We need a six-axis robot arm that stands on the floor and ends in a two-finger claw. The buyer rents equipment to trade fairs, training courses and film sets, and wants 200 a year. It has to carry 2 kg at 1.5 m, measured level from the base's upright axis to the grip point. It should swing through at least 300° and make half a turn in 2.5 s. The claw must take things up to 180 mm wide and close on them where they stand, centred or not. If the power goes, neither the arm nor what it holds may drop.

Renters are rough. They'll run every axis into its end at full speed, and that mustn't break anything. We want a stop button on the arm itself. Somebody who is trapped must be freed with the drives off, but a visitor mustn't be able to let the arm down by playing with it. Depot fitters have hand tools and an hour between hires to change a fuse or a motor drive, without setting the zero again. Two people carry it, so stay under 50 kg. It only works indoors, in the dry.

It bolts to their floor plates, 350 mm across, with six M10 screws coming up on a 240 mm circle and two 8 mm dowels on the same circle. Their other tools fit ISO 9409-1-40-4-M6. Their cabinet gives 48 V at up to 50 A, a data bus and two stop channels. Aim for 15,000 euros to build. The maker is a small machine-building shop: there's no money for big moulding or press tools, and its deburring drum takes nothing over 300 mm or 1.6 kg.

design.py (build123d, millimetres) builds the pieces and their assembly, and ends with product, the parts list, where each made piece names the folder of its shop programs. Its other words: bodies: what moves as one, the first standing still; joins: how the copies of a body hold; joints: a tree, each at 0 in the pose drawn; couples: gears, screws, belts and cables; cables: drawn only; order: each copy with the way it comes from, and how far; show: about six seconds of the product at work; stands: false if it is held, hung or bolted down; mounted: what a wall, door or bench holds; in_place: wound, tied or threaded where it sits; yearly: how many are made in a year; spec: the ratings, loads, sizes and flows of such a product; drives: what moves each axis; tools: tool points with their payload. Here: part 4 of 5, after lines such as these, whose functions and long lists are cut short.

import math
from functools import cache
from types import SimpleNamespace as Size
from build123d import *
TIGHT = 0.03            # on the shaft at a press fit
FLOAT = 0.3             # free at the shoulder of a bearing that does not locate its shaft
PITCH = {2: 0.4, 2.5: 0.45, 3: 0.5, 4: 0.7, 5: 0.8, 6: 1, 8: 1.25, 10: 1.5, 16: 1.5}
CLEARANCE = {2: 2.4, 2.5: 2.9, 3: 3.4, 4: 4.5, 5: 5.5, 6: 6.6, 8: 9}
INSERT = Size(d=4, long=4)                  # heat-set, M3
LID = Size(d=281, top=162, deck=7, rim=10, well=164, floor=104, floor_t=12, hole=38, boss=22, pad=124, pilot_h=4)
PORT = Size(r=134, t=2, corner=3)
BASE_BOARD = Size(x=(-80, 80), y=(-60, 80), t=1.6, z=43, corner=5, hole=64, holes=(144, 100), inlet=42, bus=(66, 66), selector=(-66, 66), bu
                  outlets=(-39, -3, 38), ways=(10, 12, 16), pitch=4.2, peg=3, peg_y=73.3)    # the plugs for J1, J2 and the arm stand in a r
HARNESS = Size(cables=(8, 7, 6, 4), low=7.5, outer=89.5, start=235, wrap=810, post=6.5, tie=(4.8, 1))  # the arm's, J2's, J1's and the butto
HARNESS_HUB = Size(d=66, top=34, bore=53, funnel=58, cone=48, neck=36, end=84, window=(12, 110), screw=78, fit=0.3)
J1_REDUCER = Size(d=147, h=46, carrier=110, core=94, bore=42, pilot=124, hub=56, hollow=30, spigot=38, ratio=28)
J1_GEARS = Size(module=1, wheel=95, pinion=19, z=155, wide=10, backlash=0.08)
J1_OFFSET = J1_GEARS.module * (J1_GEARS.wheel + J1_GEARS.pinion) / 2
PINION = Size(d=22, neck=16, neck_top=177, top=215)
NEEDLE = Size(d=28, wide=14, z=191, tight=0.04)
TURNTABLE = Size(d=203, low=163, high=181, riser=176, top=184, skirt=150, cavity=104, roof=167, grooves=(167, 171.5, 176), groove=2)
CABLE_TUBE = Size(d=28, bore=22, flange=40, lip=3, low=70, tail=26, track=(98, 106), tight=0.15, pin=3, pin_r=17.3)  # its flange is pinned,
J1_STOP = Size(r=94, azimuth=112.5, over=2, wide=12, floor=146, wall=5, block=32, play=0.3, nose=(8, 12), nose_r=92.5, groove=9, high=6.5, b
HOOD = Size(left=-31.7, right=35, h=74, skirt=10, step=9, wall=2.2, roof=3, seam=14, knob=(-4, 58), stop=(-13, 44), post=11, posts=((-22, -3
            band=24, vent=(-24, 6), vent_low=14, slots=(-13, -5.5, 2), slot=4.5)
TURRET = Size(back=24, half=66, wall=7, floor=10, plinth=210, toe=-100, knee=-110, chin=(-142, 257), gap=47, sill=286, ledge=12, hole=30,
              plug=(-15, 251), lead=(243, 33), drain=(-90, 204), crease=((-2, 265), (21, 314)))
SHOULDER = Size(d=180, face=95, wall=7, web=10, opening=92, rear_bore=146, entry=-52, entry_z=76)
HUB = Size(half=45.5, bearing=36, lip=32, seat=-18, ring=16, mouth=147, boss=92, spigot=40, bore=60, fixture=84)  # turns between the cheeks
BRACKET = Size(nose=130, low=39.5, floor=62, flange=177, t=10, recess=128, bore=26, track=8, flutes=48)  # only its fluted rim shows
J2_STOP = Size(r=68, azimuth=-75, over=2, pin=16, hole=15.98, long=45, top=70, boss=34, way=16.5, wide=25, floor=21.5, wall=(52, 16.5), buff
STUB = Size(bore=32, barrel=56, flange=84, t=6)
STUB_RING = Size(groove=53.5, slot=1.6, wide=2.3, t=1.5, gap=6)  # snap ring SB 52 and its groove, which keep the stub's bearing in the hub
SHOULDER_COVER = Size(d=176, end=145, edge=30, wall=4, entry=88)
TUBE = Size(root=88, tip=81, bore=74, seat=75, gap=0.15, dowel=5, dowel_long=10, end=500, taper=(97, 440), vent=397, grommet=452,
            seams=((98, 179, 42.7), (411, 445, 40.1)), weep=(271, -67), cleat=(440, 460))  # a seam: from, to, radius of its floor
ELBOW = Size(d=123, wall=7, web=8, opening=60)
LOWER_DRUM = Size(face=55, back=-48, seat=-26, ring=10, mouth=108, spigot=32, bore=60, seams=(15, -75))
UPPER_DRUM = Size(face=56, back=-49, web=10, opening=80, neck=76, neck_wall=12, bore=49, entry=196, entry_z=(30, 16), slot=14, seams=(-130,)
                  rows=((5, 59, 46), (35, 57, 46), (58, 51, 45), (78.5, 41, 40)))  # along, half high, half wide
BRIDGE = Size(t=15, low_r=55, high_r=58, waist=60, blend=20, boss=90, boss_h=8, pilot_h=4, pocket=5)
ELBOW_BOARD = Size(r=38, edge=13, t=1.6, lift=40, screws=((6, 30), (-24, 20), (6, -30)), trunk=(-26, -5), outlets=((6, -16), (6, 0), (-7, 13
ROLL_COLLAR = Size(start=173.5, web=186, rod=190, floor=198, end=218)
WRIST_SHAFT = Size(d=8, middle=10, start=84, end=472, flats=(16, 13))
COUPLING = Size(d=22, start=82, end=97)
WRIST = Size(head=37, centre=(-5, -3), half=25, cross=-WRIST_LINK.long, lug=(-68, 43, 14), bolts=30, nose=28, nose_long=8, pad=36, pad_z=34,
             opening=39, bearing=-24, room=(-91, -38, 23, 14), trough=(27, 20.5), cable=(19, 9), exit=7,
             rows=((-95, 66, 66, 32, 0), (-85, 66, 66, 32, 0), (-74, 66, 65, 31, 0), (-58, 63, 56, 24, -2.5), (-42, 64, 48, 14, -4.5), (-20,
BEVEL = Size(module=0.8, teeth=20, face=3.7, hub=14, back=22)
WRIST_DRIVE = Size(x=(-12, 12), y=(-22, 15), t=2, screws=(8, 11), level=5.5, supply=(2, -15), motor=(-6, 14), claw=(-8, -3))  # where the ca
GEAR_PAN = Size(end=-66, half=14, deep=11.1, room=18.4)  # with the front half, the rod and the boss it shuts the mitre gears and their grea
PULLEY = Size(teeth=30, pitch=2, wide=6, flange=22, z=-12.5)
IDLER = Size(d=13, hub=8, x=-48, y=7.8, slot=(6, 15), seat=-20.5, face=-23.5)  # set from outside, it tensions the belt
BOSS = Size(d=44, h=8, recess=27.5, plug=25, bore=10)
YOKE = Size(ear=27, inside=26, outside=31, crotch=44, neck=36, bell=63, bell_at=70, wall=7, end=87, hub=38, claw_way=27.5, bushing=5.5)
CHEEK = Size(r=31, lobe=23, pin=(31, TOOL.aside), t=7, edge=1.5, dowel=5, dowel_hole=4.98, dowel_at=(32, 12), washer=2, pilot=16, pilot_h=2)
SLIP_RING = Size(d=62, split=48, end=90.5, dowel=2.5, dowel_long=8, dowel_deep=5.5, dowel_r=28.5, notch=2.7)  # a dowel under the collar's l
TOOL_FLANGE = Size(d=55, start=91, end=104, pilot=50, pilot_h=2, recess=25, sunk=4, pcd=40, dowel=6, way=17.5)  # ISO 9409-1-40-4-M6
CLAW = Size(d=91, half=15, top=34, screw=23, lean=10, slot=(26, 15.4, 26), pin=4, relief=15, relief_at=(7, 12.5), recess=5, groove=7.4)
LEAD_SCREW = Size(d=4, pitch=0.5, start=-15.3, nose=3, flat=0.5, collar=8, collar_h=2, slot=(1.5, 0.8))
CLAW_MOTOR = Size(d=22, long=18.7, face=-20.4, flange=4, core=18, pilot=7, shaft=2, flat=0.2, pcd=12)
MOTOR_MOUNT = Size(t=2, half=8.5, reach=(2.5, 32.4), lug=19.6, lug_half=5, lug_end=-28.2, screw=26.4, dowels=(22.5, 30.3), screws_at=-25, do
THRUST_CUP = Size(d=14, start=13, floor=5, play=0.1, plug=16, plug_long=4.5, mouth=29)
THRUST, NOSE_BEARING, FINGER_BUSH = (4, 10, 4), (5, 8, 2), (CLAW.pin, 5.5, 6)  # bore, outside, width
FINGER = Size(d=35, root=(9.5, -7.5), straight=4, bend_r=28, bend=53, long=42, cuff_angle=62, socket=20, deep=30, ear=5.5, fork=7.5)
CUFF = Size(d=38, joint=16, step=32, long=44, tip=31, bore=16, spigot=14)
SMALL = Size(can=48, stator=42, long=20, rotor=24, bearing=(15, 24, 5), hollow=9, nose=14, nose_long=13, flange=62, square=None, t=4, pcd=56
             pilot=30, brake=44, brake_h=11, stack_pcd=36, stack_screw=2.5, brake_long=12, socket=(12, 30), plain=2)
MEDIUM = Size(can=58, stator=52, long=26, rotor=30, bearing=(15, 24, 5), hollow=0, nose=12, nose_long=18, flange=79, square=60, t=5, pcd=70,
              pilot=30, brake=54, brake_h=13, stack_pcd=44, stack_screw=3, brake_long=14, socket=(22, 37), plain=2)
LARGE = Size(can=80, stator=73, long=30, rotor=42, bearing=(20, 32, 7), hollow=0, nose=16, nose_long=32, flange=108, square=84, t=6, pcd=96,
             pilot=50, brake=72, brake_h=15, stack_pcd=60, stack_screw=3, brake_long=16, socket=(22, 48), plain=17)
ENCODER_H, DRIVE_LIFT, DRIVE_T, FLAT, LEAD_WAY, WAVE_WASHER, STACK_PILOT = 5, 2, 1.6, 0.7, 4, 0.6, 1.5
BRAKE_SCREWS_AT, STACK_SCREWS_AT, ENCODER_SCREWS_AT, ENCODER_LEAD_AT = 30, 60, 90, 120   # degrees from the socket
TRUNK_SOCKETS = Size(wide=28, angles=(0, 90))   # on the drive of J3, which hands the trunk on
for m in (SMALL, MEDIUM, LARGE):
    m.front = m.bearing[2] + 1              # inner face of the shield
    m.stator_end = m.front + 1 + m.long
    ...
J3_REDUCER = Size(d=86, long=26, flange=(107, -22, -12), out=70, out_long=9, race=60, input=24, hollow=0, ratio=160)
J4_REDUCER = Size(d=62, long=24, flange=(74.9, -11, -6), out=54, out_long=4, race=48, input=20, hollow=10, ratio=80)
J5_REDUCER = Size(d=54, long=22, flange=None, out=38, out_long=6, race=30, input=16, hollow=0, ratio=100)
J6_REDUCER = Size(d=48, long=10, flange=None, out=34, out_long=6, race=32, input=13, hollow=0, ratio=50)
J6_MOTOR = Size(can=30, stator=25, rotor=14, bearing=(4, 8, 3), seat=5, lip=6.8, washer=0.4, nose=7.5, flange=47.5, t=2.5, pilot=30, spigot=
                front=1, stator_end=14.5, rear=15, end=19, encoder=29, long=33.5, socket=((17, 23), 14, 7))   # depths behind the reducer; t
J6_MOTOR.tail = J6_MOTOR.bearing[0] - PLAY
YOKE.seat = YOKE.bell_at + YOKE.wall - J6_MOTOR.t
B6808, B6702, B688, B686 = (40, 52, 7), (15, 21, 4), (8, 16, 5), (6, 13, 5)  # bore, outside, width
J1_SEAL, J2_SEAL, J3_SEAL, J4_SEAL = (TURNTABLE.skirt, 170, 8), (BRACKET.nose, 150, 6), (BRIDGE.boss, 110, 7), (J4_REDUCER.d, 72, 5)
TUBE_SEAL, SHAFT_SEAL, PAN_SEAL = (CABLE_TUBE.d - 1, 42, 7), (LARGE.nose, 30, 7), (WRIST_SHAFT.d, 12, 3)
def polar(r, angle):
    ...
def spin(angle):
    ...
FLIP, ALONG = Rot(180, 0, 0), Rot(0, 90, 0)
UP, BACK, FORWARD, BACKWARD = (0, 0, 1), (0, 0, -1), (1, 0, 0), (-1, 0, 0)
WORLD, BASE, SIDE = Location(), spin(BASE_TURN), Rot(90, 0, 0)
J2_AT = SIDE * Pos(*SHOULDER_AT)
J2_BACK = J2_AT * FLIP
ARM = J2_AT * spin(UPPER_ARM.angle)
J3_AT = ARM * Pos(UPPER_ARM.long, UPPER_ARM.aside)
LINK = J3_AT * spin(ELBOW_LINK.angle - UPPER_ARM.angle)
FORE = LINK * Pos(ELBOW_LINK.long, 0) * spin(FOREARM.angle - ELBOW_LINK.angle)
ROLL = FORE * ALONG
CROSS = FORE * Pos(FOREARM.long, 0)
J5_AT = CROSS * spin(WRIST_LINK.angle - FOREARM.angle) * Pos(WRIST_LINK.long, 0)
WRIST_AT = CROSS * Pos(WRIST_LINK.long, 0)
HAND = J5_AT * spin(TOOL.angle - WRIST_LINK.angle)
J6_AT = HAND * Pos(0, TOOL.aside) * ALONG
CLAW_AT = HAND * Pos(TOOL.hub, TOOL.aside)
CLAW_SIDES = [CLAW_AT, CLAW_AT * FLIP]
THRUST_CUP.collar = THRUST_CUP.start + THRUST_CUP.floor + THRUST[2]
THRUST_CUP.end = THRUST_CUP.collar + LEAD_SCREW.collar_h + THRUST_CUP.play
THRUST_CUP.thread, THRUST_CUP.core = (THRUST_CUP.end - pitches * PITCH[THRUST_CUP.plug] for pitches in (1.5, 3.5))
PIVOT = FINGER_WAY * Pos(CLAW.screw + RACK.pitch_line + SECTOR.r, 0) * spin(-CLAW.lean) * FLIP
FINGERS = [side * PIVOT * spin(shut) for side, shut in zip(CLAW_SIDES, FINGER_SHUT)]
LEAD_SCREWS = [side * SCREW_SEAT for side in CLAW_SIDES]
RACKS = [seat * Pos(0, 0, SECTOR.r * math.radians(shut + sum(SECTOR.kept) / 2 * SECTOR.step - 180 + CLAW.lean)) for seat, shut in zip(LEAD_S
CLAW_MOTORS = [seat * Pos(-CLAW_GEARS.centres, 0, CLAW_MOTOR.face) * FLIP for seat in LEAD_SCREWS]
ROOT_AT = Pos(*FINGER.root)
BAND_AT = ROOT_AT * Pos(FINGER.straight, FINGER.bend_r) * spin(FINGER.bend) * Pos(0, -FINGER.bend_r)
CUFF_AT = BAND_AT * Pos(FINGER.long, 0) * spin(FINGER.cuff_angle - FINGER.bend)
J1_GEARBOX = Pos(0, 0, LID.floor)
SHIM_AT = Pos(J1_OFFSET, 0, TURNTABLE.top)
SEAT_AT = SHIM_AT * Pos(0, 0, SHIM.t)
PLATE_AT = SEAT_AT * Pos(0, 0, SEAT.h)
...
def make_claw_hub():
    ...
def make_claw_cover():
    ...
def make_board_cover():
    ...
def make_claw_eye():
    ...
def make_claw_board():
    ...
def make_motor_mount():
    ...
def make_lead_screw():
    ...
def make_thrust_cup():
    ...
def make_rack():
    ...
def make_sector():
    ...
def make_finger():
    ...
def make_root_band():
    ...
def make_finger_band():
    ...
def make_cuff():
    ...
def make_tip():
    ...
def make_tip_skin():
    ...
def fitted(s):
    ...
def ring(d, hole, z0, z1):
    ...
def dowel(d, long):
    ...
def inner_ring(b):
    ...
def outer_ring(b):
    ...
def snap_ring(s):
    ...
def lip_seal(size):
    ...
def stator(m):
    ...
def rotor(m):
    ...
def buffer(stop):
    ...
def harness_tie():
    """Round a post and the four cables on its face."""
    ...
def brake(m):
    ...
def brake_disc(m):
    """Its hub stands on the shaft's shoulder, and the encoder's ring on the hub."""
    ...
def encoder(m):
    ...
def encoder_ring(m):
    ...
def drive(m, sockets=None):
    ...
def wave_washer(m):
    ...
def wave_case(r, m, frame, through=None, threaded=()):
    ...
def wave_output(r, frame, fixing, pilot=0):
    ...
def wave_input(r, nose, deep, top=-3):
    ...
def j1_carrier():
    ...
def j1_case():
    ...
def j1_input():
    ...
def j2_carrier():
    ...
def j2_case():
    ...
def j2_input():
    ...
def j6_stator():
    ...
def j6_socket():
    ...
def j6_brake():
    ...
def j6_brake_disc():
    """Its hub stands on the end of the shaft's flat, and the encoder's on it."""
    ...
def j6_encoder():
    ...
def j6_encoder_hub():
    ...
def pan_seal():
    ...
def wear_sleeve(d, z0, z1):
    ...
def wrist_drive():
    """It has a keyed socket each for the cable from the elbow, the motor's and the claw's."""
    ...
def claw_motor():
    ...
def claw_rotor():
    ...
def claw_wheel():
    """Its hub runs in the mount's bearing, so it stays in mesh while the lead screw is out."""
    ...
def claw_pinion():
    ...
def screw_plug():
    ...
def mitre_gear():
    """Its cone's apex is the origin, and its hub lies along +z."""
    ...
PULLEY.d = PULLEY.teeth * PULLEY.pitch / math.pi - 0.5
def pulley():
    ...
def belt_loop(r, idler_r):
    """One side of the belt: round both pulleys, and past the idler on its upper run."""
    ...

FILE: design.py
def belt():
    with BuildPart() as part:
        extrude(belt_loop(PULLEY.d / 2 + 0.7, IDLER.d / 2), PULLEY.wide, dir=BACK)
        extrude(belt_loop(PULLEY.d / 2, IDLER.d / 2 + 0.7), PULLEY.wide, dir=BACK, mode=Mode.SUBTRACT)
    return part.part


def idler_hub():
    with BuildPart() as part:
        turn([(3, 0), (IDLER.hub, 0), (IDLER.hub, 1.45), (6, 1.45), (6, 8.55), (IDLER.hub, 8.55), (IDLER.hub, 9.5), (3, 9.5)])
    return part.part


def coupling():
    c, nose = COUPLING, UPPER_DRUM.neck + SMALL.nose_long
    with BuildPart() as part:
        round_bar(c.d, c.start, c.end)
        flatted(SMALL.nose + 0.02, c.start, nose, Mode.SUBTRACT)
        flatted(WRIST_SHAFT.d + 0.04, nose, c.end, Mode.SUBTRACT)
    return part.part


def slip_ring_stator():
    """It floats on its rotor; the dowel in its notch takes the drag of the brushes off the leads."""
    s, hole = SLIP_RING, SLIP_RING.split + 0.2
    with BuildPart() as part:
        turn([(hole, YOKE.end), (s.d, YOKE.end), (s.d, s.end), (hole, s.end)])
        block(both(s.notch / 2), (-s.d, s.notch / 2 + FLOAT - s.dowel_r), (YOKE.end, s.end), corner=1, mode=Mode.SUBTRACT)
    return part.part


def connector():
    with BuildPart() as part:
        turn([(0, -14), (16, -14, -1), (16, PORT.t), (20, PORT.t), (20, PORT.t + 5), (18.5, PORT.t + 5), (18.5, PORT.t + 16, 6), (0, PORT.t + 16)])
    return part.part


def key_switch():
    with BuildPart() as part:
        turn([(0, -26), (14, -26), (14, -14), (16, -14, -1), (16, PORT.t), (21, PORT.t), (21, PORT.t + 4, -1.5), (0, PORT.t + 4)])
        block(both(4), both(0.8), (-6, PORT.t + 4), mode=Mode.SUBTRACT)
    return part.part


def nut(d, across, high):
    with BuildPart() as part:
        with BuildSketch():
            RegularPolygon(across / 2, 6, major_radius=False)
            Circle(d / 2, mode=Mode.SUBTRACT)
        extrude(amount=high)
    return part.part


def earth_post():
    with BuildPart() as part:
        turn([(0, -12), (6, -12, -0.6), (6, PORT.t), (9, PORT.t), (7, PORT.t + 3), (7, PORT.t + 8), (13, PORT.t + 9), (13, PORT.t + 13, 1.5), (0, PORT.t + 13)])
    return part.part


def stop_button():
    with BuildPart() as part:
        turn([(0, -24), (15, -24), (15, -9), (16, -8), (16, 0), (22, 0), (22, 2), (31, 2, 1), (31, 18, 14), (0, 18)])
    return part.part


def release_button():
    with BuildPart() as part:
        turn([(0, -11), (15, -11), (16, -8), (16, 0), (27, 0), (27, 7, 1.5), (6, 10), (0, 10)])
    return part.part


def elbow_plug():
    with BuildPart() as part:
        turn([(0, -8), (16, -8, -1), (16, 0), (20, 0), (20, 3), (0, 3)])
        prism([(-11, -8, 7), (-4, 15, 2), (12, 8, 2), (12, -6, 2), (2, -15, 7)], 3, 17)
        fillet(part.edges().group_by(Axis.Z)[-1], 1.5)
    return part.part


def tube_grommet():
    with BuildPart() as part:
        turn([(8.2, -8), (12, -8), (12, 13), (14.5, 15, 1), (12, 21), (8.2, 21)])
    return part.part


def tube_cleat():
    (start, end), r = TUBE.cleat, TUBE.tip / 2
    with BuildPart() as part:
        prism([(start, r - 2), (end, r - 2), (end - 3, r + 7, 2), (start + 3, r + 7, 2)], -10, 0)
        block((start + 7, end - 7), (r + 2.5, r + 4.5), (-10, 0), mode=Mode.SUBTRACT)
        bore(TUBE.tip, start, end, [ALONG])
    return part.part


def drum_grommet():
    with BuildPart() as part:
        turn([(8.2, -ELBOW.wall), (11, -ELBOW.wall), (11, 0), (14, 0), (14, 2, 1), (8.2, 2)])
    return part.part


def bushing(d, hole, long, lip):
    with BuildPart() as part:
        turn([(hole, -long), (d, -long), (d, 0), (lip, 0), (lip, 1.2), (hole, 1.2, 0.8)])
    return part.part


def cable_clip(d, tab):
    loop = [Pos(0, 0, d / 2 + 1.5) * ALONG]
    with BuildPart() as part:
        block(both(5), (0, tab + 5), (0, 2), corner=1)
        round_bar(d + 3, *both(5), loop)
        bore(d + 0.2, *both(5), loop)
        bore(CLEARANCE[4], 0, 2, [Pos(0, tab)])
    return part.part


def o_ring():
    with BuildPart() as part:
        Torus(BOSS.plug / 2 + 0.75, 0.75)
    return part.part


def lifted(frames, z):
    return [frame * Pos(0, 0, z) for frame in frames]


def motor_bearings(m, frames):
    return [frame * Pos(0, 0, z) for frame in frames for z in (1, m.rear)]


def copies(places, piece):
    return [place * piece for place in places]


PINION_AT = Pos(J1_OFFSET, 0)
STUB_BEARING_AT = J2_AT * Pos(0, 0, HUB.bearing)
CHEEK_BEARING_AT = J5_AT * Pos(0, 0, WRIST.bearing)
J6_BEARINGS = [J6_GEARBOX * Pos(0, 0, low) for low, _ in J6_MOTOR.journals]
SHAFT_BEARINGS = [ROLL * Pos(0, 0, z) for z in (WRIST_SHAFT.shoulders[0] - B688[2], WRIST_SHAFT.shoulders[1])]
CROSS_BEARINGS = [CROSS * Pos(0, 0, z) for z in (CROSS_SHAFT[0], BEVEL.back)]
CROSS_TURNED = CROSS * spin(180 / BEVEL.teeth)
MITRES = [CROSS * ALONG * FLIP * SOCKETS_FRONT, CROSS_TURNED]
PULLEYS = [CROSS_TURNED * Pos(0, 0, PULLEY.z - PULLEY.wide) * FLIP, J5_AT * Pos(0, 0, PULLEY.z)]   # their flanges lie on opposite sides, so the belt slides on


if __name__ == "__main__":
    assembly = Compound(children=[
        BASE * make_foot(),  # Foot-1
        BOTTOM_AT * make_bottom_plate(),  # Bottom plate-1

        BASE * make_base_drum(),  # Base drum-1
        BASE * make_lid(),  # Lid-1
        *copies(CONNECTOR_PORTS, make_connector_plate()),  # Connector plate
        EARTH_PORTS[0] * make_earth_plate(),  # Earth plate-1
        NAMEPLATE_AT * make_nameplate(),  # Nameplate-1
        HATCH_AT * make_hatch(),  # Hatch-1
        BASE_BOARD_AT * make_base_board(),  # Base board-1
        BASE * make_harness_cover(),  # Harness cover-1
        CABLE_TUBE_AT * make_harness_hub(),  # Harness hub-1
        *copies([*BOARD_BOSSES, HUB_INSERT_AT], ring(INSERT.d, 3, -INSERT.long, 0)),  # Insert
        *copies(TIES, harness_tie()),  # Harness tie
        CONNECTOR_PORTS[0] * connector(),  # Supply connector-1
        CONNECTOR_PORTS[1] * connector(),  # Signal connector-1
        CONNECTOR_PORTS[2] * key_switch(),  # Brake key switch-1
        *copies(lifted(CONNECTOR_PORTS, -8), nut(16, 24, 8)),  # Connector nut
        EARTH_PORTS[0] * earth_post(),  # Earth post-1
        EARTH_PORTS[0] * Pos(0, 0, -5.2) * nut(6, 10, 5.2),  # Earth nut-1
        J1_STOP_AT * make_j1_stop_block(),  # J1 stop block-1
        *copies(J1_BUFFERS, buffer(J1_STOP)),  # J1 buffer
        Pos(0, 0, LID.floor) * FLIP * lip_seal(TUBE_SEAL),  # Tube seal-1
        WORLD * wear_sleeve(TUBE_SEAL[0], *CABLE_TUBE.track),  # Tube wear sleeve-1
        WORLD * wear_sleeve(J1_SEAL[0], LID.floor + J1_REDUCER.h + 1, TURNTABLE.low),  # J1 wear sleeve-1
        J1_GEARBOX * j1_carrier(),  # J1 reducer carrier-1
        J1_GEARBOX * j1_case(),  # J1 reducer case-1
        J1_GEARBOX * j1_input(),  # J1 reducer input-1
        Pos(0, 0, LID.top - J1_SEAL[2] - 1) * lip_seal(J1_SEAL),  # J1 seal-1
        Pos(0, 0, J1_GEARS.z) * make_j1_wheel(),  # J1 wheel-1
        PINION_AT * make_j1_pinion(),  # J1 pinion-1
        PINION_AT * ring(NEEDLE.d, PINION.d + 0.02, NEEDLE.z, NEEDLE.z + NEEDLE.wide),  # Needle bearing-1
        WORLD * make_turntable(),  # Turntable-1
        CABLE_TUBE_AT * make_cable_tube(),  # Cable tube-1
        CABLE_TUBE_PIN_AT * Pos(0, 0, -5.5) * dowel(CABLE_TUBE.pin, 8),  # Cable tube dowel-1
        SHIM_AT * make_seat_shim(),  # Seat shim-1
        SEAT_AT * make_motor_seat(),  # Motor seat-1
        SHIM_AT * make_seat_cover(),  # Seat cover-1
        PLATE_AT * make_motor_plate(),  # Motor plate-1
        HOOD_AT * make_motor_hood(),  # Motor hood-1
        STOP_BUTTON_AT * stop_button(),  # Stop button-1
        RELEASE_BUTTON_AT * release_button(),  # Brake release button-1
        *copies([STOP_BUTTON_AT * Pos(0, 0, -HOOD.roof), RELEASE_BUTTON_AT * Pos(0, 0, -HOOD.wall)], ring(20, 16, -3, 0)),  # Button nut
        SIDE * make_turret(),  # Turret-1
        *copies(lifted(TURRET_DOWELS, -8), dowel(6, 16)),  # Turret dowel
        TURRET_COVER_AT * make_turret_cover(),  # Turret cover-1
        *copies(TURRET_PLUGS, elbow_plug()),  # Elbow plug
        LEAD_AT * Pos(0, 0, -TURRET.wall) * FLIP * bushing(14, 11, TURRET.wall - 1, 17),  # Turret bushing-1
        *copies(SMALLS, make_small_can()),  # Small can
        *copies(SMALLS, make_small_shield()),  # Small shield
        *copies(SMALLS, make_small_shaft()),  # Small shaft
        *copies(SMALLS, stator(SMALL)),  # Small stator
        *copies(SMALLS, rotor(SMALL)),  # Small rotor
        *copies(SMALLS, brake(SMALL)),  # Small brake
        *copies(SMALLS, brake_disc(SMALL)),  # Small brake disc
        *copies(SMALLS, encoder(SMALL)),  # Small encoder
        *copies(SMALLS, encoder_ring(SMALL)),  # Small encoder ring
        *copies(SMALLS, drive(SMALL)),  # Small drive
        *copies(SMALLS, wave_washer(SMALL)),  # Small wave washer
        *copies(motor_bearings(SMALL, SMALLS), inner_ring(SMALL.bearing)),  # Small bearing inner
        *copies(motor_bearings(SMALL, SMALLS), outer_ring(SMALL.bearing)),  # Small bearing outer
        *copies(MEDIUMS, make_medium_can()),  # Medium can
        *copies(MEDIUMS, make_medium_shield()),  # Medium shield
        *copies(MEDIUMS, make_medium_shaft()),  # Medium shaft
        *copies(MEDIUMS, stator(MEDIUM)),  # Medium stator
        *copies(MEDIUMS, rotor(MEDIUM)),  # Medium rotor
        *copies(MEDIUMS, brake(MEDIUM)),  # Medium brake
        *copies(MEDIUMS, brake_disc(MEDIUM)),  # Medium brake disc
        *copies(MEDIUMS, encoder(MEDIUM)),  # Medium encoder
        *copies(MEDIUMS, encoder_ring(MEDIUM)),  # Medium encoder ring
        J1_MOTOR * drive(MEDIUM),  # Medium drive-1
        J3_MOTOR * drive(MEDIUM, TRUNK_SOCKETS),  # J3 drive-1
        *copies(MEDIUMS, wave_washer(MEDIUM)),  # Medium wave washer
        *copies(motor_bearings(MEDIUM, MEDIUMS), inner_ring(MEDIUM.bearing)),  # Medium bearing inner
        *copies(motor_bearings(MEDIUM, MEDIUMS), outer_ring(MEDIUM.bearing)),  # Medium bearing outer
        *copies(LARGES, make_large_can()),  # Large can
        *copies(LARGES, make_large_shield()),  # Large shield
        *copies(LARGES, make_large_shaft()),  # Large shaft
        *copies(LARGES, stator(LARGE)),  # Large stator
        *copies(LARGES, rotor(LARGE)),  # Large rotor
        *copies(LARGES, brake(LARGE)),  # Large brake
        *copies(LARGES, brake_disc(LARGE)),  # Large brake disc
        *copies(LARGES, encoder(LARGE)),  # Large encoder
        *copies(LARGES, encoder_ring(LARGE)),  # Large encoder ring
        *copies(LARGES, drive(LARGE)),  # Large drive
        *copies(LARGES, wave_washer(LARGE)),  # Large wave washer
        *copies(motor_bearings(LARGE, LARGES), inner_ring(LARGE.bearing)),  # Large bearing inner
        *copies(motor_bearings(LARGE, LARGES), outer_ring(LARGE.bearing)),  # Large bearing outer
        ARM * make_shoulder_hub(),  # Shoulder hub-1
        J2_AT * make_stub_shaft(),  # Stub shaft-1
        J2_AT * Pos(0, 0, TURRET.gap + SHOULDER.web + STUB.t) * bushing(STUB.bore, STUB.bore - 4, 24, STUB.bore + 12),  # Stub bushing-1
        STUB_BEARING_AT * inner_ring(B6808),  # Stub bearing inner-1
        STUB_BEARING_AT * outer_ring(B6808),  # Stub bearing outer-1
        STUB_BEARING_AT * snap_ring(STUB_RING),  # Stub snap ring-1
        J2_GEARBOX * j2_carrier(),  # J2 reducer carrier-1
        J2_GEARBOX * j2_case(),  # J2 reducer case-1
        J2_GEARBOX * spin(-SHOULDER.entry) * j2_input(),  # J2 reducer input-1
        J2_BACK * Pos(0, 0, HUB.half - J2_SEAL[2]) * lip_seal(J2_SEAL),  # J2 seal-1
        J2_BACK * make_reducer_bracket(),  # Reducer bracket-1
        J2_BACK * wear_sleeve(J2_SEAL[0], BRACKET.low, BRACKET.low + BRACKET.track),  # J2 wear sleeve-1
        J2_GEARBOX * Pos(0, 0, 2) * lip_seal(SHAFT_SEAL),  # Shaft seal-1
        J2_PIN_AT * FLIP * dowel(J2_STOP.pin, J2_STOP.long),  # J2 stop pin-1
        *copies(J2_BUFFERS, buffer(J2_STOP)),  # J2 buffer
        J2_BACK * make_shoulder_cover(),  # Shoulder cover-1
        SHOULDER_FACE * make_shoulder_ring(),  # Shoulder ring-1
        SHOULDER_FACE * make_shoulder_rim(),  # Shoulder rim-1
        SHOULDER_FACE * make_shoulder_cap(),  # Shoulder cap-1
        ARM * ALONG * make_arm_tube(),  # Arm tube-1
        *copies(lifted(TUBE_DOWELS, -TUBE.dowel_long), dowel(TUBE.dowel, TUBE.dowel_long)),  # Tube dowel
        ARM * make_tube_clamp(),  # Tube clamp-1
        GROMMET_AT * tube_grommet(),  # Tube grommet-1
        ARM * tube_cleat(),  # Tube cleat-1
        J3_AT * make_lower_drum(),  # Lower drum-1
        J3_MOTOR * wave_case(J3_REDUCER, MEDIUM, J3_MOTOR, J3_CASE_SCREWS, [J3_MOTOR_SCREWS]),  # J3 reducer case-1
        J3_MOTOR * wave_output(J3_REDUCER, J3_MOTOR, J3_OUTPUT_SCREWS),  # J3 reducer output-1
        J3_MOTOR * wave_input(J3_REDUCER, MEDIUM.nose, MEDIUM.nose_long),  # J3 reducer input-1
        J3_AT * FLIP * Pos(0, 0, -LOWER_DRUM.back - J3_SEAL[2] - 0.5) * lip_seal(J3_SEAL),  # J3 seal-1
        LINK * make_bridge(),  # Bridge-1
        ELBOW_BOARD_AT * make_elbow_board(),  # Elbow board-1
        LINK * wear_sleeve(J3_SEAL[0], UPPER_DRUM.back, UPPER_DRUM.back + BRIDGE.boss_h),  # J3 wear sleeve-1
        *copies(CLIPS, cable_clip(8, 11)),  # Cable clip
        FORE * make_upper_drum(),  # Upper drum-1
        *copies([*(FORE * entry for entry in ELBOW_ENTRIES), *SHOULDER_ENTRIES], drum_grommet()),  # Drum grommet
        BRACKETS_AT * make_stop_bracket(),  # Stop bracket-1
        BRACKETS_AT * make_block_bracket(),  # Block bracket-1
        *copies(lifted([STOP_BRACKET_PIN, BLOCK_BRACKET_PIN], -8), dowel(4, 12)),  # Bracket dowel
        *copies(ELBOW_FACES, make_elbow_ring()),  # Elbow ring
        *copies(ELBOW_FACES, make_elbow_rim()),  # Elbow rim
        *copies(ELBOW_FACES, make_elbow_cap()),  # Elbow cap
        ROLL * make_sleeve(),  # Sleeve-1
        FORE * make_sleeve_lug(),  # Sleeve lug-1
        J4_MOTOR * wave_case(J4_REDUCER, SMALL, J4_MOTOR, J4_CASE_SCREWS, [J4_MOTOR_SCREWS]),  # J4 reducer case-1
        J4_MOTOR * wave_output(J4_REDUCER, J4_MOTOR, J4_OUTPUT_SCREWS),  # J4 reducer output-1
        J4_MOTOR * wave_input(J4_REDUCER, SMALL.nose, SMALL.nose_long),  # J4 reducer input-1
        ROLL * FLIP * Pos(0, 0, -ROLL_COLLAR.start - J4_SEAL[2]) * lip_seal(J4_SEAL),  # J4 seal-1
        ROLL * make_roll_collar(),  # Roll collar-1
        FORE * make_channel(),  # Channel-1
        ROLL * make_rod(),  # Rod-1
        ROLL * SOCKETS_FRONT * coupling(),  # Coupling-1
        ROLL * SOCKETS_FRONT * make_drive_shaft(),  # Drive shaft-1
        CROSS_TURNED * make_cross_shaft(),  # Cross shaft-1
        *copies(SHAFT_BEARINGS, inner_ring(B688)),  # Shaft bearing inner
        *copies(SHAFT_BEARINGS, outer_ring(B688)),  # Shaft bearing outer
        *copies(CROSS_BEARINGS, inner_ring(B686)),  # Cross bearing inner
        *copies(CROSS_BEARINGS, outer_ring(B686)),  # Cross bearing outer
        *copies(MITRES, mitre_gear()),  # Mitre gear
        *copies(PULLEYS, pulley()),  # Pulley
        J5_AT * Pos(0, 0, PULLEY.z) * belt(),  # Belt-1
        IDLER_AT * idler_hub(),  # Idler hub-1
        IDLER_AT * ring(IDLER.d, 6.05, 1.5, 8.5),  # Idler roller-1
        WRIST_AT * make_wrist_front(),  # Wrist front-1
        WRIST_AT * make_wrist_rear(),  # Wrist rear-1
        WRIST_AT * make_gear_pan(),  # Gear pan-1
        CROSS * Pos(0, 0, -GEAR_PAN.deep) * pan_seal(),  # Pan seal-1
        *copies(WRIST_EXITS, ring(WRIST.exit, 5.1, 0, 12)),  # Wrist grommet
        WRIST_DRIVE_AT * wrist_drive(),  # J6 drive-1
        CROSS * make_boss(),  # Boss-1
        CROSS * make_boss_plug(),  # Boss plug-1
        CROSS * Pos(0, 0, WRIST.pad_z + BOSS.h - 1.25) * o_ring(),  # Boss O-ring-1
        J5_GEARBOX * wave_case(J5_REDUCER, None, J5_GEARBOX, None, [J5_CASE_SCREWS]),  # J5 reducer case-1
        J5_GEARBOX * wave_output(J5_REDUCER, J5_GEARBOX, CHEEK_SCREWS, CHEEK.pilot),  # J5 reducer output-1
        J5_GEARBOX * wave_input(J5_REDUCER, 0, 0, 0),  # J5 reducer input-1
        CHEEK_BEARING_AT * inner_ring(B6702),  # Cheek bearing inner-1
        CHEEK_BEARING_AT * outer_ring(B6702),  # Cheek bearing outer-1
        HAND * make_yoke(),  # Yoke-1
        CHEEK_DOWEL_AT * Pos(0, 0, -4.5) * dowel(CHEEK.dowel, 8),  # Cheek dowel-1
        J6_AT * Pos(0, YOKE.claw_way, YOKE.bell_at) * FLIP * bushing(YOKE.bushing, 4.6, YOKE.end - YOKE.bell_at, 7.5),  # Yoke bushing-1
        HAND * make_front_cheek(),  # Front cheek-1
        HAND * make_rear_cheek(),  # Rear cheek-1
        *copies(CHEEK_FACES, make_cheek_disc()),  # Cheek disc
        *copies(DISC_SCREWS.places, ring(24, 8.4, -2, 0)),  # Disc washer
        *copies(PIN_SCREWS.places, ring(15, 5.3, -CHEEK.washer, 0)),  # Pin washer
        J6_GEARBOX * make_j6_can(),  # J6 can-1
        J6_GEARBOX * make_j6_shield(),  # J6 shield-1
        *copies(J6_BEARINGS, inner_ring(J6_MOTOR.bearing)),  # J6 bearing inner
        *copies(J6_BEARINGS, outer_ring(J6_MOTOR.bearing)),  # J6 bearing outer
        J6_BEARINGS[1] * Pos(0, 0, J6_MOTOR.bearing[2]) * ring(J6_MOTOR.bearing[1] - 0.2, J6_MOTOR.lip - 0.6, 0, J6_MOTOR.washer),  # J6 wave washer-1
        J6_GEARBOX * j6_socket(),  # J6 socket-1
        J6_GEARBOX * j6_stator(),  # J6 stator-1
        J6_GEARBOX * ring(J6_MOTOR.rotor, J6_MOTOR.seat + 0.04, 2.5, J6_MOTOR.collar),  # J6 rotor-1
        J6_GEARBOX * make_j6_shaft(),  # J6 shaft-1
        J6_GEARBOX * j6_brake(),  # J6 brake-1
        J6_GEARBOX * j6_brake_disc(),  # J6 brake disc-1
        J6_GEARBOX * j6_encoder(),  # J6 encoder-1
        J6_GEARBOX * j6_encoder_hub(),  # J6 encoder hub-1
        J6_GEARBOX * wave_case(J6_REDUCER, J6_MOTOR, J6_GEARBOX, J6_CASE_SCREWS),  # J6 reducer case-1
        J6_GEARBOX * wave_output(J6_REDUCER, J6_GEARBOX, FLANGE_SCREWS),  # J6 reducer output-1
        J6_GEARBOX * wave_input(J6_REDUCER, J6_MOTOR.tail, J6_MOTOR.nose),  # J6 reducer input-1
        SLIP_RING_DOWEL_AT * Pos(0, 0, -SLIP_RING.dowel_deep) * dowel(SLIP_RING.dowel, SLIP_RING.dowel_long),  # Slip ring dowel-1
        J6_AT * slip_ring_stator(),  # Slip ring stator-1
        J6_AT * ring(SLIP_RING.split, J6_REDUCER.out + 0.1, YOKE.end + 0.4, TOOL_FLANGE.start),  # Slip ring rotor-1
        J6_AT * make_collar(),  # Collar-1
        J6_AT * make_tool_flange(),  # Tool flange-1
        TOOL_DOWEL * Pos(0, 0, -7) * dowel(TOOL_FLANGE.dowel, 12),  # Tool dowel-1
        J6_AT * make_claw_adaptor(),  # Claw adaptor-1
        CLAW_AT * make_claw_hub(),  # Claw hub-1
        CLAW_AT * Pos(0, 0, CLAW.half) * make_claw_cover(),  # Claw cover-1
        CLAW_AT * make_claw_eye(),  # Claw eye-1
        CLAW_BOARD_AT * make_claw_board(),  # Claw board-1
        CLAW_BOARD_AT * make_board_cover(),  # Board cover-1
        *copies(LEAD_SCREWS, make_motor_mount()),  # Motor mount
        *copies(lifted(MOUNT_DOWELS, -MOTOR_MOUNT.dowel_long / 2), dowel(MOTOR_MOUNT.dowel, MOTOR_MOUNT.dowel_long)),  # Mount dowel
        *copies(CLAW_MOTORS, claw_motor()),  # Claw motor
        *copies(CLAW_MOTORS, claw_rotor()),  # Claw rotor
        *copies(CLAW_MOTORS, claw_pinion()),  # Claw pinion
        *copies(LEAD_SCREWS, claw_wheel()),  # Claw wheel
        *copies(LEAD_SCREWS, make_lead_screw()),  # Lead screw
        *copies(lifted(LEAD_SCREWS, CLAW_MOTOR.face), inner_ring(NOSE_BEARING)),  # Nose bearing inner
        *copies(lifted(LEAD_SCREWS, CLAW_MOTOR.face), outer_ring(NOSE_BEARING)),  # Nose bearing outer
        *copies(LEAD_SCREWS, make_thrust_cup()),  # Thrust cup

        *copies(lifted(LEAD_SCREWS, THRUST_CUP.collar), ring(THRUST[1] - 0.2, THRUST[0] + 0.02, -THRUST[2] / 2, 0)),  # Thrust bearing inner
        *copies(lifted(LEAD_SCREWS, THRUST_CUP.collar), ring(THRUST[1], THRUST[0] + 0.2, -THRUST[2], -THRUST[2] / 2 - 0.02)),  # Thrust bearing outer
        *copies(lifted(LEAD_SCREWS, THRUST_CUP.end), screw_plug()),  # Screw plug
        *copies(RACKS, make_rack()),  # Rack
        *copies(FINGERS, make_sector()),  # Sector
        *copies(lifted([side * PIVOT for side in CLAW_SIDES], -CLAW.half), dowel(CLAW.pin, 2 * CLAW.half)),  # Finger pin
        *copies(FINGERS, make_finger()),  # Finger
        *copies([f * way for f in FINGERS for way in (WORLD, FLIP)], ring(FINGER_BUSH[1] + TIGHT, FINGER_BUSH[0] + 0.05, FINGER.fork - FINGER_BUSH[2], FINGER.fork)),  # Finger bush
        *copies([f * ROOT_AT * ALONG for f in FINGERS], make_root_band()),  # Root band
        *copies([f * BAND_AT * ALONG for f in FINGERS], make_finger_band()),  # Finger band
        *copies([f * CUFF_AT * ALONG for f in FINGERS], make_cuff()),  # Cuff
        *copies([f * CUFF_AT * Pos(CUFF.long, 0) for f in FINGERS], make_tip()),  # Tip
        *copies([f * CUFF_AT * Pos(CUFF.long, 0) for f in FINGERS], make_tip_skin()),  # Tip skin
        *fitted(FOOT_SCREWS),  # Foot screw
        *fitted(LID_SCREWS),  # Lid screw
        *fitted(BOTTOM_SCREWS),  # Bottom screw
        *fitted(BASE_BOARD_SCREWS),  # Base board screw
        *fitted(CONNECTOR_SCREWS),  # Connector plate screw
        *fitted(EARTH_SCREWS),  # Earth plate screw
        *fitted(HATCH_SCREWS),  # Hatch screw
        *fitted(HARNESS_COVER_SCREWS),  # Harness cover screw
        *fitted(HARNESS_HUB_SCREW),  # Harness hub screw
        *fitted(BONDING_SCREW),  # Bonding screw
        *fitted(J1_GREASE_INLET),  # J1 grease inlet
        *fitted(J1_GREASE_OUTLET),  # J1 grease outlet
        *fitted(J2_GREASE_PLUGS),  # J2 grease plug
        *fitted(J1_CARRIER_SCREWS),  # J1 carrier screw
        *fitted(J1_WHEEL_SCREWS),  # J1 wheel screw
        *fitted(TURNTABLE_SCREWS),  # Turntable screw
        *fitted(SEAT_SCREWS),  # Seat screw
        *fitted(HOOD_SCREWS),  # Hood screw
        *fitted(TURRET_SCREWS),  # Turret screw
        *fitted(TURRET_COVER_SCREWS),  # Turret cover screw
        *fitted(DRAIN_SCREWS),  # Drain screw
        *fitted(STUB_SCREWS),  # Stub screw
        *fitted(J2_CASE_SCREWS),  # J2 case screw
        *fitted(J2_CARRIER_SCREWS),  # J2 carrier screw
        *fitted(BRACKET_SCREWS),  # Bracket screw
        *fitted(SHOULDER_COVER_SCREWS),  # Shoulder cover screw
        *fitted(J1_MOTOR_SCREWS),  # J1 motor screw
        *fitted(J2_MOTOR_SCREWS),  # J2 motor screw
        *fitted(J3_MOTOR_SCREWS),  # J3 motor screw
        *fitted(J4_MOTOR_SCREWS),  # J4 motor screw
        *fitted(SMALL.brake_screws),  # Small brake screw
        *fitted(SMALL.encoder_screws),  # Small encoder screw
        *fitted(SMALL.stack_screws),  # Small stack screw
        *fitted(MEDIUM.brake_screws),  # Medium brake screw
        *fitted(MEDIUM.encoder_screws),  # Medium encoder screw
        *fitted(MEDIUM.stack_screws),  # Medium stack screw
        *fitted(LARGE.brake_screws),  # Large brake screw
        *fitted(LARGE.encoder_screws),  # Large encoder screw
        *fitted(LARGE.stack_screws),  # Large stack screw
        *fitted(SHOULDER_RING_SCREWS),  # Shoulder ring screw
        *fitted(LOWER_RING_SCREWS),  # Lower ring screw
        *fitted(UPPER_RING_SCREWS),  # Upper ring screw
        *fitted(TUBE_ROOT_SCREWS),  # Tube root screw
        *fitted(TUBE_TIP_SCREWS),  # Tube tip screw
        *fitted(VENT_SCREW),  # Vent screw
        *fitted(CLAMP_BOLT),  # Clamp bolt
        *fitted(CLAMP_LUG_BOLT),  # Clamp lug bolt
        *fitted(J3_CASE_SCREWS),  # J3 case screw
        *fitted(J3_OUTPUT_SCREWS),  # J3 output screw
        *fitted(BRIDGE_SCREWS),  # Bridge screw
        *fitted(ELBOW_SPACERS),  # Elbow spacer
        *fitted(ELBOW_BOARD_SCREWS),  # Elbow board screw
        *fitted(CLIP_SCREWS),  # Clip screw
        *fitted(STOP_BRACKET_SCREW),  # Stop bracket screw
        *fitted(BLOCK_BRACKET_SCREW),  # Block bracket screw
        *fitted(SLEEVE_SCREWS),  # Sleeve screw
        *fitted(LUG_SCREW),  # Lug screw
        *fitted(J4_CASE_SCREWS),  # J4 case screw
        *fitted(J4_OUTPUT_SCREWS),  # J4 output screw
        *fitted(CHANNEL_SCREWS),  # Channel screw
        *fitted(WRIST_BOLTS),  # Wrist bolt
        *fitted(WRIST_SCREWS),  # Wrist screw
        *fitted(WRIST_DRIVE_SCREWS),  # J6 drive screw
        *fitted(IDLER_SCREW),  # Idler screw
        *fitted(J5_CASE_SCREWS),  # J5 case screw
        *fitted(CHEEK_SCREWS),  # Cheek screw
        *fitted(DISC_SCREWS),  # Disc screw
        *fitted(PIN_SCREWS),  # Pin screw
        *fitted(J6_CASE_SCREWS),  # J6 case screw
        *fitted(J6_STACK_SCREWS),  # J6 stack screw
        *fitted(COLLAR_SCREWS),  # Collar screw
        *fitted(FLANGE_SCREWS),  # Flange screw
        *fitted(ADAPTOR_SCREWS),  # Adaptor screw
        *fitted(DOWEL_LOCK_SCREW),  # Dowel lock screw
        *fitted(CLAW_SCREWS),  # Claw screw
        *fitted(CLAW_BOARD_SCREWS),  # Claw board screw
        *fitted(BOARD_COVER_SCREWS),  # Board cover screw
        *fitted(CLAW_MOTOR_SCREWS),  # Claw motor screw
        *fitted(MOUNT_SCREWS),  # Mount screw
    ])


# ================================================================ the product
YELLOW, DARK, BLACK, BRIGHT = "#fbb818 paint", "#4a4d52 paint", "#1c1c1e paint", "#c9ccd1 aluminium"
CAST, BAR = "aluminium A356", "aluminium 6061-T6"    # the foundry treats the castings to T6, which is no step of its own here
SCREW_SETS = {
    "Foot screw": FOOT_SCREWS, "Lid screw": LID_SCREWS, "Bottom screw": BOTTOM_SCREWS, "Base board screw": BASE_BOARD_SCREWS,
    "Connector plate screw": CONNECTOR_SCREWS, "Earth plate screw": EARTH_SCREWS, "Hatch screw": HATCH_SCREWS, "J1 carrier screw": J1_CARRIER_SCREWS,
    "J1 wheel screw": J1_WHEEL_SCREWS, "Turntable screw": TURNTABLE_SCREWS, "Seat screw": SEAT_SCREWS, "Hood screw": HOOD_SCREWS,
    "Turret screw": TURRET_SCREWS, "Turret cover screw": TURRET_COVER_SCREWS, "Drain screw": DRAIN_SCREWS, "Stub screw": STUB_SCREWS,
    "J2 case screw": J2_CASE_SCREWS, "J2 carrier screw": J2_CARRIER_SCREWS, "Bracket screw": BRACKET_SCREWS, "Shoulder cover screw": SHOULDER_COVER_SCREWS,
    "J1 motor screw": J1_MOTOR_SCREWS, "J2 motor screw": J2_MOTOR_SCREWS, "J3 motor screw": J3_MOTOR_SCREWS, "J4 motor screw": J4_MOTOR_SCREWS,
    **{f"{size} {layer} screw": getattr(m, f"{layer}_screws") for size, m in (("Small", SMALL), ("Medium", MEDIUM), ("Large", LARGE)) for layer in ("brake", "encoder", "stack")},
    "J6 stack screw": J6_STACK_SCREWS, "Elbow spacer": ELBOW_SPACERS, "Elbow board screw": ELBOW_BOARD_SCREWS, "Shoulder ring screw": SHOULDER_RING_SCREWS,
    "Lower ring screw": LOWER_RING_SCREWS, "Upper ring screw": UPPER_RING_SCREWS, "Tube root screw": TUBE_ROOT_SCREWS, "Tube tip screw": TUBE_TIP_SCREWS,
    "Vent screw": VENT_SCREW, "Clamp bolt": CLAMP_BOLT, "Clamp lug bolt": CLAMP_LUG_BOLT, "J3 case screw": J3_CASE_SCREWS,
    "J3 output screw": J3_OUTPUT_SCREWS, "Bridge screw": BRIDGE_SCREWS, "Clip screw": CLIP_SCREWS, "Stop bracket screw": STOP_BRACKET_SCREW,
    "Block bracket screw": BLOCK_BRACKET_SCREW, "Sleeve screw": SLEEVE_SCREWS, "Lug screw": LUG_SCREW, "J4 case screw": J4_CASE_SCREWS,
    "J4 output screw": J4_OUTPUT_SCREWS, "Channel screw": CHANNEL_SCREWS, "Wrist bolt": WRIST_BOLTS, "Wrist screw": WRIST_SCREWS,
    "J6 drive screw": WRIST_DRIVE_SCREWS, "Idler screw": IDLER_SCREW, "J5 case screw": J5_CASE_SCREWS, "Cheek screw": CHEEK_SCREWS,
    "Disc screw": DISC_SCREWS, "Pin screw": PIN_SCREWS, "J6 case screw": J6_CASE_SCREWS, "Collar screw": COLLAR_SCREWS,
    "Flange screw": FLANGE_SCREWS, "Adaptor screw": ADAPTOR_SCREWS, "Dowel lock screw": DOWEL_LOCK_SCREW, "Claw screw": CLAW_SCREWS,
    "Claw board screw": CLAW_BOARD_SCREWS, "Board cover screw": BOARD_COVER_SCREWS, "Claw motor screw": CLAW_MOTOR_SCREWS, "Mount screw": MOUNT_SCREWS,
    "Harness cover screw": HARNESS_COVER_SCREWS, "Harness hub screw": HARNESS_HUB_SCREW, "Bonding screw": BONDING_SCREW,
    "J1 grease inlet": J1_GREASE_INLET, "J1 grease outlet": J1_GREASE_OUTLET, "J2 grease plug": J2_GREASE_PLUGS,
}
# Power; N m of motor and brake; grams. The medium brake gives 96 N m at J3: twice its load, and less than its gear's peak.
CARTRIDGES = {"Small": (SMALL, "100 W", 0.32, 0.25, (130, 27, 95, 18)), "Medium": (MEDIUM, "400 W", 0.9, 0.6, (260, 78, 170, 25)), "Large": (LARGE, "750 W", 1.8, 2, (580, 195, 350, 40))}


def made(material, finish, *names, **more):
    return {name: {"folder": name.lower().replace(" ", "_"), "material": material, "finish": finish, **more} for name in names}


def lead_thread(is_male, start, end):
    return [{"male": is_male, "d": LEAD_SCREW.d, "pitch": LEAD_SCREW.pitch, "from": [0, 0, start], "to": [0, 0, end]}]


def bought(name, finish, material, grams, *tapped_for, **more):
    threads = [{"male": False, "d": s.d, "pitch": PITCH[s.d], "from": tuple((p * Pos(0, 0, -s.grip)).position), "to": tuple((p * Pos(0, 0, -s.long - 1.5 * PITCH[s.d])).position)}
               for s, frame in tapped_for for p in inside(frame, s.first)]
    return {"bought": name, "finish": finish, "material": material, "grams": grams, **({"threads": threads} if threads else {}), **more}


def male(d, start, end):
    return [{"male": True, "d": d, "pitch": PITCH[d], "from": [0, 0, start], "to": [0, 0, end]}]


def screw_piece(s):
    if s.head == "acorn":
        return bought(f"acorn head screw M{s.d}x{s.long} A2", "polished stainless steel", "stainless steel", round(0.009 * s.d ** 2 * (s.long + 12), 1), threads=male(s.d, 0, -s.long))
    if s.head == "spacer":
        socket = {**male(s.d, ELBOW_BOARD.lift, ELBOW_BOARD.lift - s.long)[0], "male": False}
        return bought(f"hexagon spacer M{s.d}x{ELBOW_BOARD.lift}, male and female", "brass", "brass", 8, threads=[*male(s.d, 0, -s.long), socket])
    if s.head == "button":
        return {"bought": f"ISO7380 M{s.d}x{s.long}", "finish": "stainless steel"}
    return {"bought": f"ISO{4762 if s.head == 'cap' else 4026} M{s.d}x{s.long}"}


def unit(prefix, name, **parts):
    return {f"{prefix} {part}": bought(name, "steel", "steel", *details) for part, details in parts.items()}


def cartridge_pieces(size):
    m, power, torque, holds, (stator_g, rotor_g, brake_g, drive_g) = CARTRIDGES[size]
    motor, stop, sensor = f"frameless motor {m.stator} mm 48 V {power} {torque} N m with thermistor", f"spring-applied brake {m.brake} mm 24 V {holds} N m", f"batteryless multi-turn absolute ring encoder {m.brake} mm 5 V"
    return {**made(BAR, "aluminium", f"{size} can", f"{size} shield"), **made("alloy steel 42CrMo4", "steel", f"{size} shaft"),
            f"{size} stator": bought(motor, "copper", "steel", stator_g), f"{size} rotor": bought(motor, "steel", "steel", rotor_g),
            **{f"{size} bearing {part}": {"bought": f"BEARING {6804 if m is LARGE else 6802}"} for part in ("inner", "outer")},
            f"{size} wave washer": bought(f"wave spring washer for a {m.bearing[1]} mm bearing, 1.5 mm free, 40 N", "steel", "spring steel", 0.5),
            f"{size} brake": bought(stop, "blackened steel", "steel", brake_g, (m.encoder_screws, m.first), (m.stack_screws, m.first)), f"{size} brake disc": bought(stop, "steel", "steel", round(brake_g / 10)),
            f"{size} encoder": bought(sensor, "aluminium", "aluminium", 18), f"{size} encoder ring": bought(sensor, "steel", "steel", 6),
            f"{size} drive": bought(f"servo drive board {m.brake} mm 48 V {power} with safe torque off and brake output", "#1d6b3a plastic", "FR4", drive_g)}


def each(*names):
    """Copies by name: a whole set of screws, "Pin-2", "Pin-1..4", or a piece's only copy."""
    out = []
    for name in names:
        piece, _, which = name.rpartition("-")
        if name in SCREW_SETS:
            out += [f"{name}-{k + 1}" for k in range(len(SCREW_SETS[name].places))]
        elif which[:1].isdigit():
            first, last = map(int, (which.split("..") * 2)[:2])
            out += [f"{piece}-{k}" for k in range(first, last + 1)]
        else:
            out.append(f"{name}-1")
    return out


def drive_of(size, k):
    return "J3 drive-1" if (size, k) == ("Medium", 2) else f"{size} drive-{k}"


def three_screws(size, k, layer):
    return f"{size} {layer} screw-{3 * k - 2}..{3 * k}"


def fixed_part(size, k):
    return each(*(f"{size} {part}-{k}" for part in ("can", "shield", "stator", "wave washer", "brake", "encoder")), drive_of(size, k), f"{size} bearing outer-{2 * k - 1}..{2 * k}",
                *(three_screws(size, k, layer) for layer in ("brake", "encoder", "stack")))


def turning_part(size, k):
    return each(*(f"{size} {part}-{k}" for part in ("shaft", "rotor", "brake disc", "encoder ring")), f"{size} bearing inner-{2 * k - 1}..{2 * k}")


def joined(how, *pairs):
    return [[a, b, how] for first, second in pairs for a in each(first) for b in each(second)]


def cartridge_joins(size, k, encoder="encoder ring"):
    can, shaft = f"{size} can-{k}", f"{size} shaft-{k}"
    return [*joined("press", (f"{size} shield-{k}", can), (f"{size} bearing outer-{2 * k - 1}", f"{size} shield-{k}"), (f"{size} bearing inner-{2 * k - 1}..{2 * k}", shaft)),
            *joined("glue", (f"{size} stator-{k}", can), *((f"{size} {part}-{k}", shaft) for part in ("rotor", "brake disc", encoder)))]


def heading(frame, way=(0, 0, 1)):
    return tuple(round(v, 5) for v in (frame * Pos(*way)).position - frame.position)


def hinge(name, on, moves, frame, limits=None):
    return {"name": name, "type": "hinge", "on": on, "moves": moves, "at": tuple(frame.position), "axis": heading(frame), **({"range": limits} if limits else {})}


def geared(follows, driver, ratio, *between, **more):
    return {"follows": follows, "drive": driver, "ratio": ratio, "between": each(*between), **more}


def axis_drive(joint, by, rated, peak, speed, **more):
    return {"joint": joint, "by": each(*by), "rated": rated, "peak": peak, "speed": speed, "brake": True, **more}


def put(names, frame=None, way=(0, 0, 1), travel=60):
    names = [names] if isinstance(names, str) else names
    step = {"put": names if names[0][0] == "@" else each(*names)}
    return step if frame is None else {**step, "from": heading(frame, way), "travel": travel}


def driven(*sets):
    """Steps that drive sets of screws home, each along its own axis."""
    steps = []
    for name in sets:
        ways = {}
        for copy, place in zip(each(name), SCREW_SETS[name].places):
            ways.setdefault(heading(place), []).append(copy)
        steps += [{"put": group, "from": way, "travel": SCREW_SETS[name].long + 30} for way, group in ways.items()]
    return steps


def group(name, *steps):
    return {"group": name, "steps": list(steps)}


def sleeved(name, seal, frame, way, *more):
    return group(f"sleeved {name}", put(name), put(f"{seal} wear sleeve", frame, way, 30), *more)


def motor_steps(name, size, k, frame):
    """The shield goes on the rotor with its bearing, and the rear bearing then slides into the can."""
    part = lambda n: f"{size} {n}-{k}"
    bearing = lambda n: [f"{size} bearing {side}-{n}" for side in ("inner", "outer")]
    return [group(f"{name} rotor", group(f"{name} shield", put(part("shield")), put(bearing(2 * k - 1), frame)),
                  put(part("shaft")), put(part("rotor"), frame, BACK), put(f"@{name} shield", frame, BACK), put(bearing(2 * k), frame)),
            put(part("can")), put(part("wave washer"), frame, BACK), put(part("stator"), frame, BACK), put(f"@{name} rotor", frame, BACK, 100)]


def cartridge_group(name, size, k, frame, *on_nose):
    """on_nose: what is pressed on the shaft while its tail can still be backed."""
    return group(name, *motor_steps(name, size, k, frame), *on_nose, put([f"{size} brake-{k}", f"{size} brake disc-{k}"], frame), put(three_screws(size, k, "brake"), frame),
                 put(f"{size} encoder ring-{k}", frame), put(f"{size} encoder-{k}", frame), put(three_screws(size, k, "encoder"), frame), put(drive_of(size, k), frame), put(three_screws(size, k, "stack"), frame))


def trim_steps(kind, k, frame, fixing):
    return [*(put(f"{kind} {part}-{k}", frame, travel=30) for part in ("cap", "rim", "ring")), *driven(fixing)]


def finger_group(k):
    frame = FINGERS[k - 1]
    return group(f"finger {k}", put(f"Finger-{k}"), put(f"Root band-{k}", frame, BACKWARD, 30), put(f"Finger band-{k}", frame * BAND_AT, FORWARD), put(f"Sector-{k}", frame, BACKWARD, 30),
                 put(f"Finger bush-{2 * k - 1}", frame, travel=40), put(f"Finger bush-{2 * k}", frame, BACK, 40),
                 put(f"Cuff-{k}", frame * CUFF_AT, FORWARD, 30), group(f"tip {k}", put(f"Tip-{k}"), put(f"Tip skin-{k}", frame * CUFF_AT, FORWARD)),
                 put(f"@tip {k}", frame * CUFF_AT, FORWARD, 30))


def finger_drive_steps(k):
    """The motor goes on its dowels with both gears in mesh. Screw, cup and rack are put together on the bench, and slide into the wheel; they come out again behind the plug."""
    seat, motor = LEAD_SCREWS[k - 1], CLAW_MOTORS[k - 1]
    pair = lambda name: [f"{name} bearing {part}-{k}" for part in ("inner", "outer")]
    return [group(f"finger motor {k}", put([f"Claw motor-{k}", f"Claw rotor-{k}"]), put(f"Claw pinion-{k}", motor, BACK, 20), put(f"Motor mount-{k}", motor, BACK, 20),
                  put(f"Claw motor screw-{2 * k - 1}..{2 * k}", motor, BACK, 20), put(pair("Nose"), seat, travel=20), put(f"Claw wheel-{k}", seat, travel=20)),
            put(f"Mount dowel-{2 * k - 1}..{2 * k}", CLAW_BOARD_AT, travel=40), put(f"@finger motor {k}", CLAW_BOARD_AT, travel=40), put(f"Mount screw-{k}", CLAW_BOARD_AT, travel=40),
            group(f"finger screw {k}", put(f"Lead screw-{k}"), put(pair("Thrust"), seat, BACK), put(f"Thrust cup-{k}", seat, BACK), put(f"Rack-{k}", seat, BACK)),
            put(f"@finger screw {k}", seat, travel=80), put(f"Screw plug-{k}", seat)]


def cable(d, *runs, finish="black rubber"):
    """runs: (body, frame, (point, direction), ...)."""
    return {"d": d, "finish": finish, "through": [[body, tuple((frame * Pos(*point)).position), heading(frame, way)] for body, frame, *points in runs for point, way in points]}


def cartridge_leads(m, body, frame):
    return [cable(3, (body, frame, ((m.lead, 0, m.stator_end), UP), ((m.lead, 0, m.drive + DRIVE_LIFT), UP)), finish="orange plastic"),
            cable(1.5, (body, frame * spin(ENCODER_LEAD_AT), ((m.lead, 0, m.encoder), UP), ((m.lead, 0, m.drive + DRIVE_LIFT), UP)), finish="red plastic")]


def plugged(plug, way=UP, body="base", board=BASE_BOARD_AT):
    """A cable's end in an upright socket."""
    return body, board, ((*plug, 11), way)


def outlet(k, *points):
    """From a socket on the edge of the base board."""
    return "base", BASE_BOARD_AT, ((BASE_BOARD.outlets[k], BASE_BOARD.y[1], 6.6), (0, 1, 0)), *points


def riser(k, x, y, joins=0):
    """A cable of the harness: down through the cover's slot, round the coil, into the hub and up through J1. x and y are its place in the tube."""
    h, d = HARNESS, HARNESS.cables[k]
    level, outer, inner, (aside, ahead, _) = h.low + sum(h.cables[:k]) + d / 2, h.outer + d / 2, HARNESS_HUB.d / 2 + d / 2, (COIL_END.inverse() * Pos(x, y)).position
    pitch, rise = (outer - inner) / math.radians(h.wrap), CABLE_TUBE.low - level
    down = [(r, angle, level + above, slope, inward) for r, angle, above, slope, inward in ((111, 135, 38, 0, 0.1), (104, 150, 36, -0.15, 0.35), (94.5, 168, 29, -0.4, 0.12), (93.5, 190, 13, -0.45, 0), (93.5, 216, 0.3, -0.05, 0))]
    coil = [(r, turned, level, 0, pitch / r) for turned in range(0, h.wrap, 45) for r in [outer - pitch * math.radians(turned)]]
    return [wound("base", BASE, *down[joins:]), wound("base", COIL_START, *coil), wound("turret", COIL_END, (inner, 0, level, 0, 0), (inner - 2, 50, level, 0, 0.25), (24.5, 100, level + 0.08 * rise, 0.5, 0.55)),
            ("turret", COIL_END, ((aside / 3 - 12, ahead / 3 + 6, level + 0.42 * rise), (0.25, -0.65, 1))), ("turret", WORLD, ((x, y, CABLE_TUBE.low + 4), UP), ((x, y, TURNTABLE.top + 4), UP))]


def wound(body, frame, *rows):
    """Points of a coil about the z of frame, each a radius, an angle, a height, its slope upward and, in a spiral, inward; the angles rise."""
    return body, frame, *(((*polar(r, angle), z), heading(spin(angle), (-sum(inward), 1, lead))) for r, angle, z, lead, *inward in rows)


def through_turret(above):
    return "turret", Pos(0, 0, above) * LEAD_AT, ((0, 0, -12), UP), ((0, 0, 8), UP)


def socket_of(m, body, frame, way=UP, z=-12):
    return body, frame, (((m.can / 2 + m.socket[1]) / 2 + 0.4, 0, m.drive + z), way)


def on_elbow_board(plug, way=UP):
    return plugged(plug, way, "elbow", ELBOW_BOARD_AT)


def on_wrist_drive(socket, way):
    return "forearm", WRIST_DRIVE_AT, ((*socket, WRIST_DRIVE.level), way)


ENTRY = J2_AT * spin(SHOULDER.entry)
RISERS = ((6.5, -2.5), (-3.5, 5.5), (-3, -5.5), (5.5, 6))     # where the cables for J1, J2, the arm and the buttons lie in the cable tube
CABLES = [
    cable(8, ("base", CONNECTOR_PORTS[0], ((0, 0, -14), BACK)), ("base", BASE_BOARD_AT, ((BASE_BOARD.inlet, BASE_BOARD.y[0], 6), (0, 1, 0)))),
    cable(5, ("base", CONNECTOR_PORTS[1], ((0, 0, -14), BACK)), plugged(BASE_BOARD.bus, BACK)),
    cable(4, ("base", CONNECTOR_PORTS[2], ((0, 0, -26), BACK)), plugged(BASE_BOARD.selector, BACK)),
    cable(3, ("base", EARTH_PORTS[0], ((0, 0, -12), BACK)), ("base", BASE, ((-111, 7, 32), (0.1, 0.7, -0.7))), ("base", BONDING_SCREW.places[0], ((-1, 3, 2), (0.6, -0.6, -0.5))), finish="#7fb318 plastic"),
    cable(HARNESS.cables[2], outlet(0, ((-57, 98, 17), (-1, -0.05, 0.3))), *riser(2, *RISERS[0], joins=1), ("turret", WORLD, ((-6, 20, 224), (0, 0.7, 0.7))), through_turret(-2.1), socket_of(MEDIUM, "turret", J1_MOTOR)),
    cable(HARNESS.cables[1], outlet(1, ((-27, 104, 13), (-1, 0, 0.1))), *riser(1, *RISERS[1]), ("turret", TURRET_PLUGS[1], ((0, 0, -8), UP))),
    cable(HARNESS.cables[0], outlet(2, ((8, 111, 6.6), BACKWARD)), *riser(0, *RISERS[2]), ("turret", TURRET_PLUGS[0], ((0, 0, -8), UP))),
    cable(HARNESS.cables[3], plugged(BASE_BOARD.buttons), ("base", BASE, ((-85, 25, 70), (-0.6, -0.8, 0))), *riser(3, *RISERS[3], joins=3), ("turret", WORLD, ((-8, 24, 232), (0, 0.6, 0.8))), through_turret(3.1),
          ("turret", STOP_BUTTON_AT, ((0, 0, -24), UP)), finish="red plastic"),

    *(cable(1.5, ("turret", STOP_BUTTON_AT, ((s, -7.5, -12), (0, -1, 0.6))), ("turret", HOOD_AT, ((s - 9, 18, HOOD.h - 4.5), (0, -1, 0)), ((s - 5, -20, HOOD.h - 4.5), (0, -1, 0))),
            ("turret", RELEASE_BUTTON_AT, ((s, 5, -11), (0, -0.6, 1))), finish="red plastic") for s in (-1, 1)),
    cable(7, ("turret", TURRET_PLUGS[1], ((12, -1, 10), FORWARD)), ("turret", ENTRY, ((92, 0, -SHOULDER_COVER.entry), BACKWARD), ((72, 0, -SHOULDER_COVER.entry), BACKWARD)), socket_of(LARGE, "turret", J2_MOTOR)),
    # A coil in the shoulder drum takes the turn of J2. A spare turn in the tube, and one in the sleeve, let J3 and J4 be plugged before they go in.
    cable(8, ("turret", TURRET_PLUGS[0], ((12, 1, 10), FORWARD)), ("turret", ENTRY, ((90, 0, SHOULDER.entry_z), BACKWARD)),
          wound("turret", ENTRY, *((r, angle, SHOULDER.entry_z, 0) for r, angle in ((64, 32), (64, 90), (60, 150), (55, 210), (50, 270), (45, 330), (38, 400)))),
          ("turret", ENTRY, ((*polar(22, 470), SHOULDER.entry_z - 1), (*polar(1, 625), -0.2)), ((0, 0, 50), BACK)),
          ("upper arm", ARM, ((26, 0, 25), FORWARD), ((58, 0, 24.5), FORWARD), ((110, 0, 5), (1, 0, -0.2))), wound("upper arm", ARM * ALONG, *((27, 90 * k, 240 + 22 * k, 0.5) for k in range(6))),
          ("upper arm", ARM, ((470, 8, -10), FORWARD), ((518, 7, 0), (1, 0, 0.3))), socket_of(MEDIUM, "upper arm", J3_MOTOR)),
